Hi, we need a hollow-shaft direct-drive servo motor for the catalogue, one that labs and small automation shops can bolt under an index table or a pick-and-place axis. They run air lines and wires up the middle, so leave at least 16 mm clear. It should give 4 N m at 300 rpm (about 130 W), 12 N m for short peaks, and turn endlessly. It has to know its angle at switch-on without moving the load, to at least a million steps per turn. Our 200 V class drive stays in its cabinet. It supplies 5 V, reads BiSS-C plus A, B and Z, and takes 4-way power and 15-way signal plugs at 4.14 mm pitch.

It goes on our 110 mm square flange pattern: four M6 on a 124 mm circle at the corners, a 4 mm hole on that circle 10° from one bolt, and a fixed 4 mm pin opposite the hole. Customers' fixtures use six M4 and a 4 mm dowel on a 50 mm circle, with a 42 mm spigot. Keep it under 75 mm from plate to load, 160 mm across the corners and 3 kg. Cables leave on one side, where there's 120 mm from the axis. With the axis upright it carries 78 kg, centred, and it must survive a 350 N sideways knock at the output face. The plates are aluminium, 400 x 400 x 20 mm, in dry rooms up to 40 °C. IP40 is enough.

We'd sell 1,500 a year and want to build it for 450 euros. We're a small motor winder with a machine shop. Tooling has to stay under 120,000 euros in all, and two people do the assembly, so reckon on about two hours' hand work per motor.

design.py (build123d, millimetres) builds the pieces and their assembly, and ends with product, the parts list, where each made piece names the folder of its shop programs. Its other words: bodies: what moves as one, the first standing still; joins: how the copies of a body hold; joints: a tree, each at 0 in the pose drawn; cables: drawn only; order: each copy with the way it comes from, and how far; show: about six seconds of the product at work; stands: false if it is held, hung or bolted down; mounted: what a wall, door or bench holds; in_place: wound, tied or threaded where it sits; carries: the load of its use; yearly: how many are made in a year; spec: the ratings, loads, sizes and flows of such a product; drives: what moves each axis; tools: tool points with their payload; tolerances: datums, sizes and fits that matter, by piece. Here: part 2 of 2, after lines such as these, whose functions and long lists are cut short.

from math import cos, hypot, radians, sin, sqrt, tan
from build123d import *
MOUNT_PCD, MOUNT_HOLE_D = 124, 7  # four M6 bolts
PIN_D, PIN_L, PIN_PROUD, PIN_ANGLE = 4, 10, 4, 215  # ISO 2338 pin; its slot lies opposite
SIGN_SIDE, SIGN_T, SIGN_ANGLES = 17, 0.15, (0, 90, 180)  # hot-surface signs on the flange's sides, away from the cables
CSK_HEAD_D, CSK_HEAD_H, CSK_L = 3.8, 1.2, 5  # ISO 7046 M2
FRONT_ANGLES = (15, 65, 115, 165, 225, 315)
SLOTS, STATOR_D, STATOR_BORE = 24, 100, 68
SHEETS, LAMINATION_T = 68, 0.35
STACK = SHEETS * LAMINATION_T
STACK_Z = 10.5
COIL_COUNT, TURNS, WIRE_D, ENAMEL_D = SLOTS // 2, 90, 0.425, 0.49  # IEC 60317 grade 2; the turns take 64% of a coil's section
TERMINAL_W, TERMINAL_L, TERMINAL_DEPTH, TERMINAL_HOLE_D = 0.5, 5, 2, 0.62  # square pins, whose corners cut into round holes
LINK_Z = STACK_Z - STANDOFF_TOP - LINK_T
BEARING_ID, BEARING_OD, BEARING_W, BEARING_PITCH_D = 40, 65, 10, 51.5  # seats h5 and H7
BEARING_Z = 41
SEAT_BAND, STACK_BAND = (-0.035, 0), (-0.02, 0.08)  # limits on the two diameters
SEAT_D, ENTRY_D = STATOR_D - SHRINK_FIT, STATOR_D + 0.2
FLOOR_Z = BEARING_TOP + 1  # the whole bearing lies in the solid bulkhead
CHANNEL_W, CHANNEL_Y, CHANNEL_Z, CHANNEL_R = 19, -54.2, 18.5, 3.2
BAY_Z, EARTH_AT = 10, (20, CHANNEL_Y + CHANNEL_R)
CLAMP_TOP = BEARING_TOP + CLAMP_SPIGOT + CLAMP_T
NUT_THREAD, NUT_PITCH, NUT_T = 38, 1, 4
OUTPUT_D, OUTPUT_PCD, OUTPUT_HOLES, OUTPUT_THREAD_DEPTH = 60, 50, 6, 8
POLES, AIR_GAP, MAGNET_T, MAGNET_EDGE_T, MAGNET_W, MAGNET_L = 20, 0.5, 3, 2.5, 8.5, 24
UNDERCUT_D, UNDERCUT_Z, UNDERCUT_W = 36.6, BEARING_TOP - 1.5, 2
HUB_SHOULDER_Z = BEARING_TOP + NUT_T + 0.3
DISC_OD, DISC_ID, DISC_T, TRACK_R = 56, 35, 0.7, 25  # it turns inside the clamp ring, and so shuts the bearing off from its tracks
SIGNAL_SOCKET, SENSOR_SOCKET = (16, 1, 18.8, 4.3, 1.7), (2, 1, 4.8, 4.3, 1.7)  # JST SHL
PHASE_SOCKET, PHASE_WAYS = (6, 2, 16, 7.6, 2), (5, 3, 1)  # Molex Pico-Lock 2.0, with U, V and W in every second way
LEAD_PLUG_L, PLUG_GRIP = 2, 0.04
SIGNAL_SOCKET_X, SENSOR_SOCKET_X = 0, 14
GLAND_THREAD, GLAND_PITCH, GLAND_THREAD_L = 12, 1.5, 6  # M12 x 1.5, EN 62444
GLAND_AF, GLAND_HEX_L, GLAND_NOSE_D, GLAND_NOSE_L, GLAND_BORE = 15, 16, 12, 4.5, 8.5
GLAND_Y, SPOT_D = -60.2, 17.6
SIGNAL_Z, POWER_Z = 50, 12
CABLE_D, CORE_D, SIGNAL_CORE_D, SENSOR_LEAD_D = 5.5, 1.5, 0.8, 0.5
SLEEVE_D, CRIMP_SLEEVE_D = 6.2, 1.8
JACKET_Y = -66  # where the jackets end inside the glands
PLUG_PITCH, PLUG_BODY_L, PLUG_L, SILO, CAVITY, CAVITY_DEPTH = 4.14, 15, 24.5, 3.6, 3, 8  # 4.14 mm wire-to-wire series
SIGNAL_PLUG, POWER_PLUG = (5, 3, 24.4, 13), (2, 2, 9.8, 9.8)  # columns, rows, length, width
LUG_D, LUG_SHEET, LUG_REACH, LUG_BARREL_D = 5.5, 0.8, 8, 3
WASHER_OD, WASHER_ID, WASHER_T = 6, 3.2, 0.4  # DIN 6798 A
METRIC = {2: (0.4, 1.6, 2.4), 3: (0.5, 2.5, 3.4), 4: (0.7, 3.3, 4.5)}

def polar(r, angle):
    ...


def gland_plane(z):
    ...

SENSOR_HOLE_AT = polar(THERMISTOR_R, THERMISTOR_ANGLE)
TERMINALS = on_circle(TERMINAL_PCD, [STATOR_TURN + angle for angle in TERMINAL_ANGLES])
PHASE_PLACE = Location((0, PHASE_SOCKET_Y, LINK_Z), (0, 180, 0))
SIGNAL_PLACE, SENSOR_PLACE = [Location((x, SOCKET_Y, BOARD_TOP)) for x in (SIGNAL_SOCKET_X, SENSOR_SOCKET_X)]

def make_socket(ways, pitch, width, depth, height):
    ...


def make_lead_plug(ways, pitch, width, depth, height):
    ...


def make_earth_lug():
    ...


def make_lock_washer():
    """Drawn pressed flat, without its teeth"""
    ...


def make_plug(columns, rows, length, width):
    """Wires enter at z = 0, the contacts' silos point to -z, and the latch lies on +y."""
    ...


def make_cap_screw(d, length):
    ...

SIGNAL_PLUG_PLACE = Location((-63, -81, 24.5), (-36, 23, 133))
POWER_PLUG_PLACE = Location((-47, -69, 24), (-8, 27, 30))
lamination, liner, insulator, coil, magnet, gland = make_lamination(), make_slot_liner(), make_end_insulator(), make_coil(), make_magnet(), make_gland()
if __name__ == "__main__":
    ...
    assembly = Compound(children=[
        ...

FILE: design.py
        SENSOR_PLACE * make_socket(*SENSOR_SOCKET),  # Thermistor socket-1
        SENSOR_PLACE * make_lead_plug(*SENSOR_SOCKET),  # Thermistor plug-1
        Location((*EARTH_AT, BAY_Z), (180, 0, 0)) * make_earth_lug(),  # Earth lug-1
        Location((*EARTH_AT, BAY_Z - LUG_SHEET), (180, 0, 0)) * make_lock_washer(),  # Earth washer-1
        Location((*EARTH_AT, BAY_Z - LUG_SHEET - WASHER_T), (180, 0, 0)) * make_cap_screw(3, 6),  # Earth screw-1
        *[gland_plane(z).location * gland for z in (SIGNAL_Z, POWER_Z)],  # Cable gland
        SIGNAL_PLUG_PLACE * make_plug(*SIGNAL_PLUG),  # Signal plug-1
        POWER_PLUG_PLACE * make_plug(*POWER_PLUG),  # Power plug-1
    ])


def copies(name, count, first=1):
    return [f"{name}-{k}" for k in range(first, first + count)]


def put(names, way, travel):
    return {"put": [names] if isinstance(names, str) else names, "from": way, "travel": travel}


def thread(male, d, pitch, start, end):
    return {"male": male, "d": d, "pitch": pitch, "from": list(start), "to": list(end)}


def cable(d, finish, points, first=None, last=None):
    """A smooth run through points on the frame; first and last are its directions at the ends."""
    spots = [Vector(p) for p in points]
    ways = [spots[min(k + 1, len(spots) - 1)] - spots[max(k - 1, 0)] for k in range(len(spots))]
    ways[0], ways[-1] = Vector(first or ways[0]), Vector(last or ways[-1])
    return {"d": d, "finish": finish, "through": [["frame", list(p), list(w.normalized())] for p, w in zip(spots, ways)]}


def cavity(place, plug, way, out):
    """A point on the axis of one way of a plug, out from its wire face."""
    columns, rows = plug[:2]
    return (place * Location(((way % columns - (columns - 1) / 2) * PLUG_PITCH, ((rows - 1) / 2 - way // columns) * PLUG_PITCH, out))).position


def fan(place, plug, way, bundle, spread):
    """One core from the jacket's end, along the bundle, into its way of the plug."""
    aside = cavity(place, plug, way, 0) - place.position
    return [Vector(p) + aside * share for p, share in zip(bundle, spread)] + [cavity(place, plug, way, out) for out in (2, -CAVITY_DEPTH / 2)]


UP, DOWN, OUT, IN = (0, 0, 1), (0, 0, -1), (0, -1, 0), (0, 1, 0)
NOSE_Y = GLAND_Y - GLAND_HEX_L - GLAND_NOSE_L
POWER_COIL = [
    (-1, -89, 14), (-3, -95.5, 19), (-7.5, -101.5, 30.5), (-15.5, -105, 39), (-27.5, -103.5, 44), (-39, -97, 45.5),
    (-48.5, -85, 44), (-56, -68.5, 36.5), (-58, -56.5, 29.5), (-55.5, -48.5, 23), (-51, -45.5, 15), (-44.5, -47.5, 8),
    (-37, -53.5, 3.5), (-22, -67, 4), (-4, -81.5, 4), (8, -87.5, 12.5), (14.5, -97, 30), (17, -104.5, 43),
    (12, -107.5, 56), (1, -106.5, 65), (-12.5, -102.5, 68), (-28.5, -96, 66), (-45, -86.5, 58), (-57, -77.5, 46),
    (-64, -67.5, 31), (-59, -61, 19), (-46, -62, 10.5), (-29, -73, 10.5), (-10, -81.5, 15.5), (9, -86, 22.5),
    (19.5, -89.5, 29.5), (24.5, -92.5, 41.5), (22.5, -94.5, 56), (15, -93, 65.5), (3, -89, 69), (-13, -81, 65),
]
SIGNAL_COIL = [
    (-4.5, -95.5, 44), (-16.5, -98, 34), (-28.5, -87.5, 30), (-37, -67, 38.5), (-43.5, -56, 35), (-48.5, -50.5, 24),
    (-49, -54, 11), (-43, -63.5, 3), (-30, -78, 4), (-17, -88, 4), (-5, -98.5, 12), (4.5, -104, 36.5),
    (4, -102.5, 49.5), (-3, -99, 58.5), (-14.5, -94, 63.5), (-28, -85.5, 64.5), (-42.5, -75.5, 61), (-51.5, -68, 53),
    (-53.5, -63.5, 41), (-46.5, -59, 23.5), (-34.5, -62.5, 10.5), (-18.5, -78.5, 4.5), (-1.5, -89, 3.5), (12.5, -92, 11),
    (20.5, -96.5, 30.5), (20.5, -97.5, 45), (15.5, -96, 56.5), (3.5, -92, 63), (-12, -87.5, 61.5), (-28.5, -80, 51.5),
    (-45.5, -74.5, 38.5),
]
POWER_BUNDLE, SIGNAL_BUNDLE = [POWER_COIL[-1], (-24, -76.5, 57.5), (-39, -69.5, 43.5)], [SIGNAL_COIL[-1], (-55, -75.5, 33.5)]
CORE_STEP = Vector(0, 1.6, 0.9)  # the power cores lie side by side where they leave the sleeve
POWER_COLOURS = ("red plastic", "white plastic", "black plastic", "green plastic")  # U, V, W, earth
SIGNAL_COLOURS = ("yellow", "white", "orange", "grey", "green", "blue", "brown", "red", "black", "white", "green", "black", "grey", "brown", "black")
LUG_END = (EARTH_AT[0] - LUG_REACH, EARTH_AT[1], BAY_Z - LUG_BARREL_D / 2)


def way_entry(place, socket, way):
    """Where a core enters a lead plug; the ways count from 1."""
    ways, pitch, _, _, height = socket
    return (place * Location(((way - (ways + 1) / 2) * pitch, -LEAD_PLUG_L, height / 2))).position


def power_core(k):
    """From the sleeve to its way of the power plug."""
    points = fan(POWER_PLUG_PLACE, POWER_PLUG, len(POWER_COLOURS) - 1 - k, POWER_BUNDLE, (0.4, 0, 0.6))
    points[1] += CORE_STEP * (k - 1.5)
    return points


def signal_core(k):
    """From the jacket's end in the upper gland, up through the well and over the clamp ring, to way k + 1 of the lead plug."""
    end, x, lift = way_entry(SIGNAL_PLACE, SIGNAL_SOCKET, k + 1), (k - 7) * 0.28, (k % 3 - 1) * 0.8
    bunch = [(x, y, SIGNAL_Z + lift) for y in (JACKET_Y, GLAND_Y, GLAND_Y + GLAND_THREAD_L)]
    return [*bunch, (end.X * 0.4, -47.5, FLOOR_Z + lift), (end.X * 0.7, -43.5, CLAMP_TOP - 1.5 + lift / 2), (end.X * 0.95, -39.5, end.Z - 0.8), end]


def phase_core(k):
    """From the jacket's end in the lower gland, down the wiring channel, to its way of the phase plug."""
    end, x = way_entry(PHASE_PLACE, PHASE_SOCKET, PHASE_WAYS[k]), (k - 1) * CORE_D
    return [(x, JACKET_Y, POWER_Z - 0.8), (x, GLAND_Y + 1, POWER_Z - 1), (x * 1.1, CHANNEL_Y, POWER_Z - 2.8), (x * 0.3 + end.X * 0.7, -50, LINK_Z + 0.4), end]


def sensor_lead(way):
    end = way_entry(SENSOR_PLACE, SENSOR_SOCKET, way)
    x, y = SENSOR_HOLE_AT[0] + end.X - SENSOR_SOCKET_X, SENSOR_HOLE_AT[1]
    return [(x, y, FLOOR_Z), (x + 0.3, y + 0.3, CLAMP_TOP - 1), (end.X - 0.8, y + 3.5, end.Z - 0.6), end]


CABLES = [
    cable(CABLE_D, "black rubber", [(0, JACKET_Y, POWER_Z), (0, NOSE_Y + 3, POWER_Z), (0, NOSE_Y, POWER_Z), *POWER_COIL], OUT),
    cable(CABLE_D, "#6b625c plastic", [(0, JACKET_Y, SIGNAL_Z), (0, NOSE_Y + 3, SIGNAL_Z), (0, NOSE_Y, SIGNAL_Z), *SIGNAL_COIL], OUT),
    cable(SLEEVE_D, "black rubber", SIGNAL_COIL[-3:], Vector(SIGNAL_COIL[-2]) - Vector(SIGNAL_COIL[-4])),
    cable(SLEEVE_D, "black rubber", POWER_COIL[-4:], Vector(POWER_COIL[-3]) - Vector(POWER_COIL[-5])),
    *[cable(CORE_D, colour, power_core(k)) for k, colour in enumerate(POWER_COLOURS)],
    *[cable(SIGNAL_CORE_D, f"{colour} plastic", fan(SIGNAL_PLUG_PLACE, SIGNAL_PLUG, k, SIGNAL_BUNDLE, (0.2, 0.4))) for k, colour in enumerate(SIGNAL_COLOURS)],
    *[cable(CRIMP_SLEEVE_D, "black rubber", [cavity(SIGNAL_PLUG_PLACE, SIGNAL_PLUG, k, out) for out in (3, -CAVITY_DEPTH / 2)]) for k in range(len(SIGNAL_COLOURS))],
    *[cable(CORE_D, POWER_COLOURS[k], phase_core(k), IN, IN) for k in range(3)],
    cable(CORE_D, POWER_COLOURS[3], [(0, JACKET_Y, POWER_Z + 1), (0.5, GLAND_Y, POWER_Z + 1.5), (2.5, CHANNEL_Y, POWER_Z + 1), (7, -51.5, BAY_Z - 0.5), LUG_END], IN, (1, 0, 0)),
    *[cable(SIGNAL_CORE_D, f"{colour} plastic", signal_core(k), IN, IN) for k, colour in enumerate(SIGNAL_COLOURS)],
    *[cable(SENSOR_LEAD_D, "white plastic", sensor_lead(way), UP, IN) for way in (1, 2)],
]
LAMINATIONS, LINERS, COILS, MAGNETS = copies("Lamination", SHEETS), copies("Slot liner", SLOTS), copies("Coil", COIL_COUNT), copies("Magnet", POLES)
PINS = copies("Terminal pin", len(TERMINALS))
BEARING = "crossed roller bearing RB4010 UU, 40 x 65 x 10, preloaded, class P5"

product = {
    "name": "Hollow-shaft direct-drive servo motor, 110 mm flange, 4 N m",
    "yearly": 1500,
    "pieces": {
        "Housing": {"folder": "housing", "material": "aluminium A356", "finish": "cast aluminium"},  # treated to T6 before machining
        "Cover": {"folder": "cover", "material": "stainless steel 304", "finish": "stainless steel"},
        "Front cover": {"folder": "front_cover", "material": "stainless steel 304", "finish": "stainless steel"},
        "Lamination": {"folder": "lamination", "material": "electrical steel M270-35A", "finish": "steel"},
        "Slot liner": {"folder": "slot_liner", "material": "PET", "finish": "white plastic"},
        "End insulator": {"folder": "end_insulator", "material": "PBT-GF30 V0", "finish": "black plastic"},
        "Connection board": {"folder": "connection_board", "material": "FR4", "finish": "green plastic"},
        "Rotor hub": {"folder": "rotor_hub", "material": "steel C45", "finish": "nickel",
                      "threads": [thread(True, NUT_THREAD, NUT_PITCH, (0, 0, HUB_SHOULDER_Z), (0, 0, UNDERCUT_Z + UNDERCUT_W))]},
        "Magnet cage": {"folder": "magnet_cage", "material": "PBT-GF30", "finish": "black plastic"},
        "Clamp ring": {"folder": "clamp_ring", "material": "alloy steel 42CrMo4", "finish": "blackened steel"},
        "Bearing nut": {"folder": "bearing_nut", "material": "steel C45", "finish": "blackened steel",
                        "threads": [thread(False, NUT_THREAD, NUT_PITCH, (0, 0, 0), (0, 0, NUT_T))]},
        "Disc ring": {"folder": "disc_ring", "material": "stainless steel 430", "finish": "stainless steel"},  # it grows with heat nearly as the glass does
        "Encoder carrier": {"folder": "encoder_carrier", "material": "aluminium 6061-T6", "finish": "aluminium"},
        "Encoder board": {"folder": "encoder_board", "material": "FR4", "finish": "green plastic"},
        # Only the wire and the resin are bought. From the tooth at which phase U starts, the teeth are needle-wound + - - + all round
        "Coil": {"bought": f"enamelled copper wire {WIRE_D} mm, grade 2, class F, 2 x {TURNS} turns wound on the teeth", "material": "copper", "finish": "copper", "grams": 16},
        "Potting": {"bought": "filled epoxy potting resin, class F, UL94 V0, 1 W/m K, poured under vacuum", "finish": "black plastic", "grams": 70},
        "Terminal pin": {"bought": f"square bobbin terminal pin {TERMINAL_W} x {TERMINAL_W} x {TERMINAL_L}, tinned", "material": "phosphor bronze", "finish": "tin", "grams": 0.011},
        "Thermistor": {"bought": "NTC thermistor 10 k, 200 C, with leads, sleeved for windings to 4 kV", "finish": "white plastic", "grams": 0.1},
        "Magnet": {"bought": f"sintered NdFeB arc magnet N42SH, {MAGNET_L} x {MAGNET_W} x {MAGNET_T}, nickel plated", "finish": "nickel", "grams": 4.3},
        "Magnet wrap": {"bought": "resin-impregnated glass banding tape, 0.15 mm", "finish": "black plastic", "grams": 1.5},
        "Bearing outer ring": {"bought": BEARING, "material": "bearing steel 100Cr6", "finish": "steel", "grams": 90},
        "Bearing inner ring": {"bought": BEARING, "material": "bearing steel 100Cr6", "finish": "steel", "grams": 70},
        "Encoder disc": {"bought": f"reflective encoder disc {DISC_OD} x {DISC_ID} x {DISC_T}, chrome on soda-lime glass, 1024 lines and absolute track",
                         "material": "glass", "finish": "chrome", "grams": 2.6},
        "Read head": {"bought": "reflective absolute encoder head 5 V, 22 bit, BiSS-C and A B Z, with eccentricity correction and temperature sensor, QFN 4 x 4",
                      "finish": "black plastic", "grams": 0.1},
        "Signal socket": {"bought": "JST SM16B-SHLS-TF socket, 16 ways", "finish": "white plastic", "grams": 0.3},
        "Signal lead plug": {"bought": "JST SHLP-16V-S-B plug, 16 ways", "finish": "white plastic", "grams": 0.2},
        "Thermistor socket": {"bought": "JST SM02B-SHLS-TF socket, 2 ways", "finish": "white plastic", "grams": 0.1},
        "Thermistor plug": {"bought": "JST SHLP-02V-S-B plug, 2 ways", "finish": "white plastic", "grams": 0.1},
        "Phase socket": {"bought": "Molex Pico-Lock 205338-0006 socket, 6 ways, 250 V 6.5 A", "finish": "black plastic", "grams": 0.4},
        "Phase plug": {"bought": "Molex Pico-Lock 205341-0206 plug, 6 ways, 250 V 6.5 A", "finish": "black plastic", "grams": 0.3},
        "Earth lug": {"bought": "crimp ring terminal M3, 0.5 mm2, tinned", "material": "copper", "finish": "tin"},
        "Earth washer": {"bought": "serrated lock washer DIN 6798 A 3.2", "material": "spring steel", "finish": "zinc steel"},
        "Cable gland": {"bought": "nylon cable gland M12x1.5, long hexagon, for 4 to 7 mm cable", "material": "PA6", "finish": "black plastic", "grams": 4,
                        "threads": [thread(True, GLAND_THREAD, GLAND_PITCH, (0, 0, 0), (0, 0, -GLAND_THREAD_L))]},
        "Signal plug": {"bought": "latching plug, 15 ways at 4.14 mm, with crimp contacts", "material": "PA6", "finish": "#dcdcc4 plastic", "grams": 7},
        "Power plug": {"bought": "latching plug, 4 ways at 4.14 mm, 600 V 9 A, with crimp contacts", "material": "PA6", "finish": "#dcdcc4 plastic", "grams": 2.5},
        "Locating pin": {"bought": f"ISO2338 {PIN_D}x{PIN_L}"},
        "Warning sign": {"bought": f"self-adhesive hot-surface sign ISO 7010 W017, {SIGN_SIDE} mm triangle, polyester, for 100 C", "material": "PET", "finish": "yellow plastic"},
        "Cover screw": {"bought": f"countersunk cross-recess screw ISO 7046 M2x{CSK_L}", "material": "stainless steel 304", "finish": "stainless steel", "grams": 0.14,
                        "threads": [thread(True, 2, METRIC[2][0], (0, 0, -CSK_HEAD_H), (0, 0, -CSK_L))]},
        "Clamp screw": {"bought": "ISO7380 M3x12"},  # crosswise to 0.6 N m, 1 kN each; the shoulder bears twice that
        "Carrier screw": {"bought": "ISO4762 M3x8"},
        "Earth screw": {"bought": "ISO4762 M3x6"},
        "Ring screw": {"bought": "ISO4762 M2x6"},
        "Board screw": {"bought": "ISO4762 M2x6"},
    },
    "bodies": {
        "frame": ["Housing-1"],
        "rotor": ["Rotor hub-1", "Magnet cage-1", *MAGNETS, "Magnet wrap-1", "Bearing inner ring-1", "Bearing nut-1", "Disc ring-1", "Encoder disc-1", *copies("Ring screw", 3)],
    },
    # Every screw but the earth screw goes in with thread-locking compound, which is not listed as a join
    "joins": [
        *[[a, b, "glue"] for a, b in zip(LAMINATIONS, LAMINATIONS[1:])],  # self-bonding varnish, cured under pressure
        *[[sheet, "Housing-1", "press"] for sheet in LAMINATIONS[:-3]],  # shrink fit: at least 150 N m cold, 30 N m at 84 C
        *[[name, "End insulator-1", "press"] for name in PINS],
        *[[name, COILS[k // 2], "solder"] for k, name in enumerate(PINS)],
        *[[name, "Connection board-1", "solder"] for name in (*PINS, "Phase socket-1")],
        *[[name, "Potting-1", "glue"] for name in (LAMINATIONS[0], *copies("End insulator", 2), *LINERS, *COILS, "Connection board-1", "Thermistor-1")],
        *[[name, "Rotor hub-1", "glue"] for name in ("Magnet cage-1", *MAGNETS)],
        *[["Magnet wrap-1", name, "glue"] for name in MAGNETS],
        ["Bearing nut-1", "Rotor hub-1", "glue"],  # thread-locking compound
        ["Encoder disc-1", "Disc ring-1", "glue"],  # elastic, cured by UV light
        ["Locating pin-1", "Housing-1", "press"],
        *[[name, "Housing-1", "glue"] for name in copies("Warning sign", len(SIGN_ANGLES))],  # self-adhesive
        *[[name, "Encoder board-1", "solder"] for name in ("Read head-1", "Signal socket-1", "Thermistor socket-1")],
        # The plugs' locks, which let go by hand, are drawn as a grip on the tongue
        ["Signal lead plug-1", "Signal socket-1", "press"], ["Thermistor plug-1", "Thermistor socket-1", "press"], ["Phase plug-1", "Phase socket-1", "press"],
    ],
    "tolerances": {
        "Housing": {"features": [{"at": [0, SEAT_D / 2, STACK_Z + STACK / 2], "size": list(SEAT_BAND)}]},
        "Lamination": {"features": [{"at": [0, STATOR_D / 2, LAMINATION_T / 2], "size": list(STACK_BAND)}]},
    },
    "joints": [{"name": "output", "type": "hinge", "on": "frame", "moves": "rotor", "at": [0, 0, BEARING_Z + BEARING_W / 2], "axis": UP}],
    # 2.35 N m per ampere, less as the teeth saturate: 1.7 A rated, 5.9 A peak; 300 rpm.
    "drives": [{"joint": "output", "by": [LAMINATIONS[SHEETS // 2], MAGNETS[0]], "rated": 4, "peak": 12, "speed": 1800, "brake": False}],
    "tools": [{"on": "Rotor hub-1", "at": [0, 0, 0], "payload_kg": 78}],
    "carries": [{"on": ["Rotor hub-1"], "newtons": 770}],
    # Rails, all from the servo drive in its cabinet, which also holds the fuses, the overload trip, the emergency stop and the torque removal:
    #   U V W, 200 V class, 1.7 A rated, 5.9 A peak: power plug (9 A), black cable 4 x 0.5 mm2, phase plug (6.5 A), connection board, 12 coils in star
    #   earth: power plug, green core, ring lug on the housing
    #   5 V, 0.2 A: signal plug, grey screened cable, encoder board (read head, memory and line drivers)
    #   BiSS-C clock and data, A, B and Z as RS-422 pairs, and the thermistor's voltage: encoder board, grey cable, the drive's inputs
    # The drive reads the absolute angle at power-up, and commutates from it at once. It trips at 120 C in the winding or 80 C at the read head.
    # Whenever torque goes, by a trip, the emergency stop or a power failure, the drive must short U, V and W once its output stage is off,
    # through contacts that close without power, so that a turning table doesn't run on.
    # There is no brake and no fan. The rated torque holds on a 400 x 400 x 20 aluminium plate in air of 40 C: its 70 W of loss leave through
    # resin, stack and flange, and bring the bearing and the encoder to about 72 C and the winding to 100 C. Without a heat sink it gives 2 N m.
    # Jackets and cores are separate runs, and the cores are drawn only where they are out of the jacket
    "cables": CABLES,
    "order": [
        {"group": "link", "steps": [{"put": ["Connection board-1"]}, put("Phase socket-1", DOWN, 10)]},
        {"group": "stator", "steps": [
            {"put": [LAMINATIONS[0]]},
            *[put(sheet, UP, 5) for sheet in LAMINATIONS[1:]],
            put(LINERS, UP, 30),
            put("End insulator-1", DOWN, 10),
            put("End insulator-2", UP, 10),
            put(PINS, DOWN, 10),
            *[{"put": COILS[k::2], "in_place": "wound"} for k in (0, 1)],
            put("Thermistor-1", UP, 10),
            put("@link", DOWN, 10),
            {"put": ["Potting-1"], "in_place": "poured"},
        ]},
        {"group": "rotor", "steps": [{"put": ["Rotor hub-1"]}, put("Magnet cage-1", UP, 60), put(MAGNETS, UP, 55), {"put": ["Magnet wrap-1"], "in_place": "wound"}]},
        {"group": "encoder", "steps": [{"put": ["Encoder board-1"]}, put("Read head-1", DOWN, 10), put(["Signal socket-1", "Thermistor socket-1"], UP, 10)]},
        {"put": ["Housing-1"]},
        put("@stator", DOWN, 55),  # into the housing at 180 C, at least 0.13 larger than the stack, with no cable on; the key leads the thermistor into its hole
        put(["Bearing outer ring-1", "Bearing inner ring-1"], UP, 30),
        put("Clamp ring-1", UP, 20),
        put(copies("Clamp screw", 8), UP, 25),
        put("@rotor", DOWN, 65),  # on a screw guide, against the magnets' pull
        put("Bearing nut-1", UP, 20),
        put("Disc ring-1", UP, 15),
        put(copies("Ring screw", 3), UP, 20),
        put("Encoder disc-1", UP, 15),  # its track is trued to 0.003 under a microscope while the rotor turns in its own bearing; then the glue is cured
        put("Encoder carrier-1", UP, 20),
        put(copies("Carrier screw", 3), UP, 25),
        put("@encoder", UP, 15),
        put(copies("Board screw", 4), UP, 15),
        put(copies("Cable gland", 2), OUT, 15),  # each with its cable, whose crimped cores pass the thread and click into their plug inside
        {"put": ["Signal lead plug-1", "Thermistor plug-1"], "path": [[0, -5, 0], [0, 0, 15]]},
        {"put": ["Phase plug-1"], "path": [[0, -5, 0], [0, 0, -10]]},
        put("Earth lug-1", DOWN, 15),
        put("Earth washer-1", DOWN, 15),
        put("Earth screw-1", DOWN, 20),
        put("Front cover-1", DOWN, 10),
        put(copies("Cover screw", len(FRONT_ANGLES), 5), DOWN, 10),
        put("Cover-1", UP, 10),
        put(copies("Cover screw", 4), UP, 10),
        put("Locating pin-1", UP, 10),
        *[put(f"Warning sign-{k + 1}", (*polar(1, angle), 0), 10) for k, angle in enumerate(SIGN_ANGLES)],
        put(["Signal plug-1", "Power plug-1"], [-1, 0, 0], 40),  # the crimped contacts go in last, since no plug passes a gland
        # On the test stand, against a reference encoder and the back-EMF, the disc's remaining run-out, the poles' angle and the zero at the
        # output's dowel hole are written into the encoder's memory, so that every motor reads alike
    ],
    "show": [
        {"move": {"output": 90}, "seconds": 0.8}, {"move": {"output": 180}, "seconds": 0.8}, {"move": {"output": 270}, "seconds": 0.8},
        {"move": {"output": -90}, "seconds": 1.4}, {"move": {"output": 720}, "seconds": 2.2, "steady": True},
    ],
    "stands": False,
    "mounted": ["Housing-1"],
    "spec": {
        "grams": 2500,
        "volts": 200, "watts": 130, "ip": 40,
        "loads": [{"joint": "output", "newton_metres": 12}, {"on": "Rotor hub-1", "newtons": 350, "way": [1, 0, 0], "at": [0, 0, 0]}],  # 16 N m on the bearing
        "mates": [["Housing-1", f"PCD {MOUNT_PCD}"], ["Rotor hub-1", f"PCD {OUTPUT_PCD}"]],
    },
}
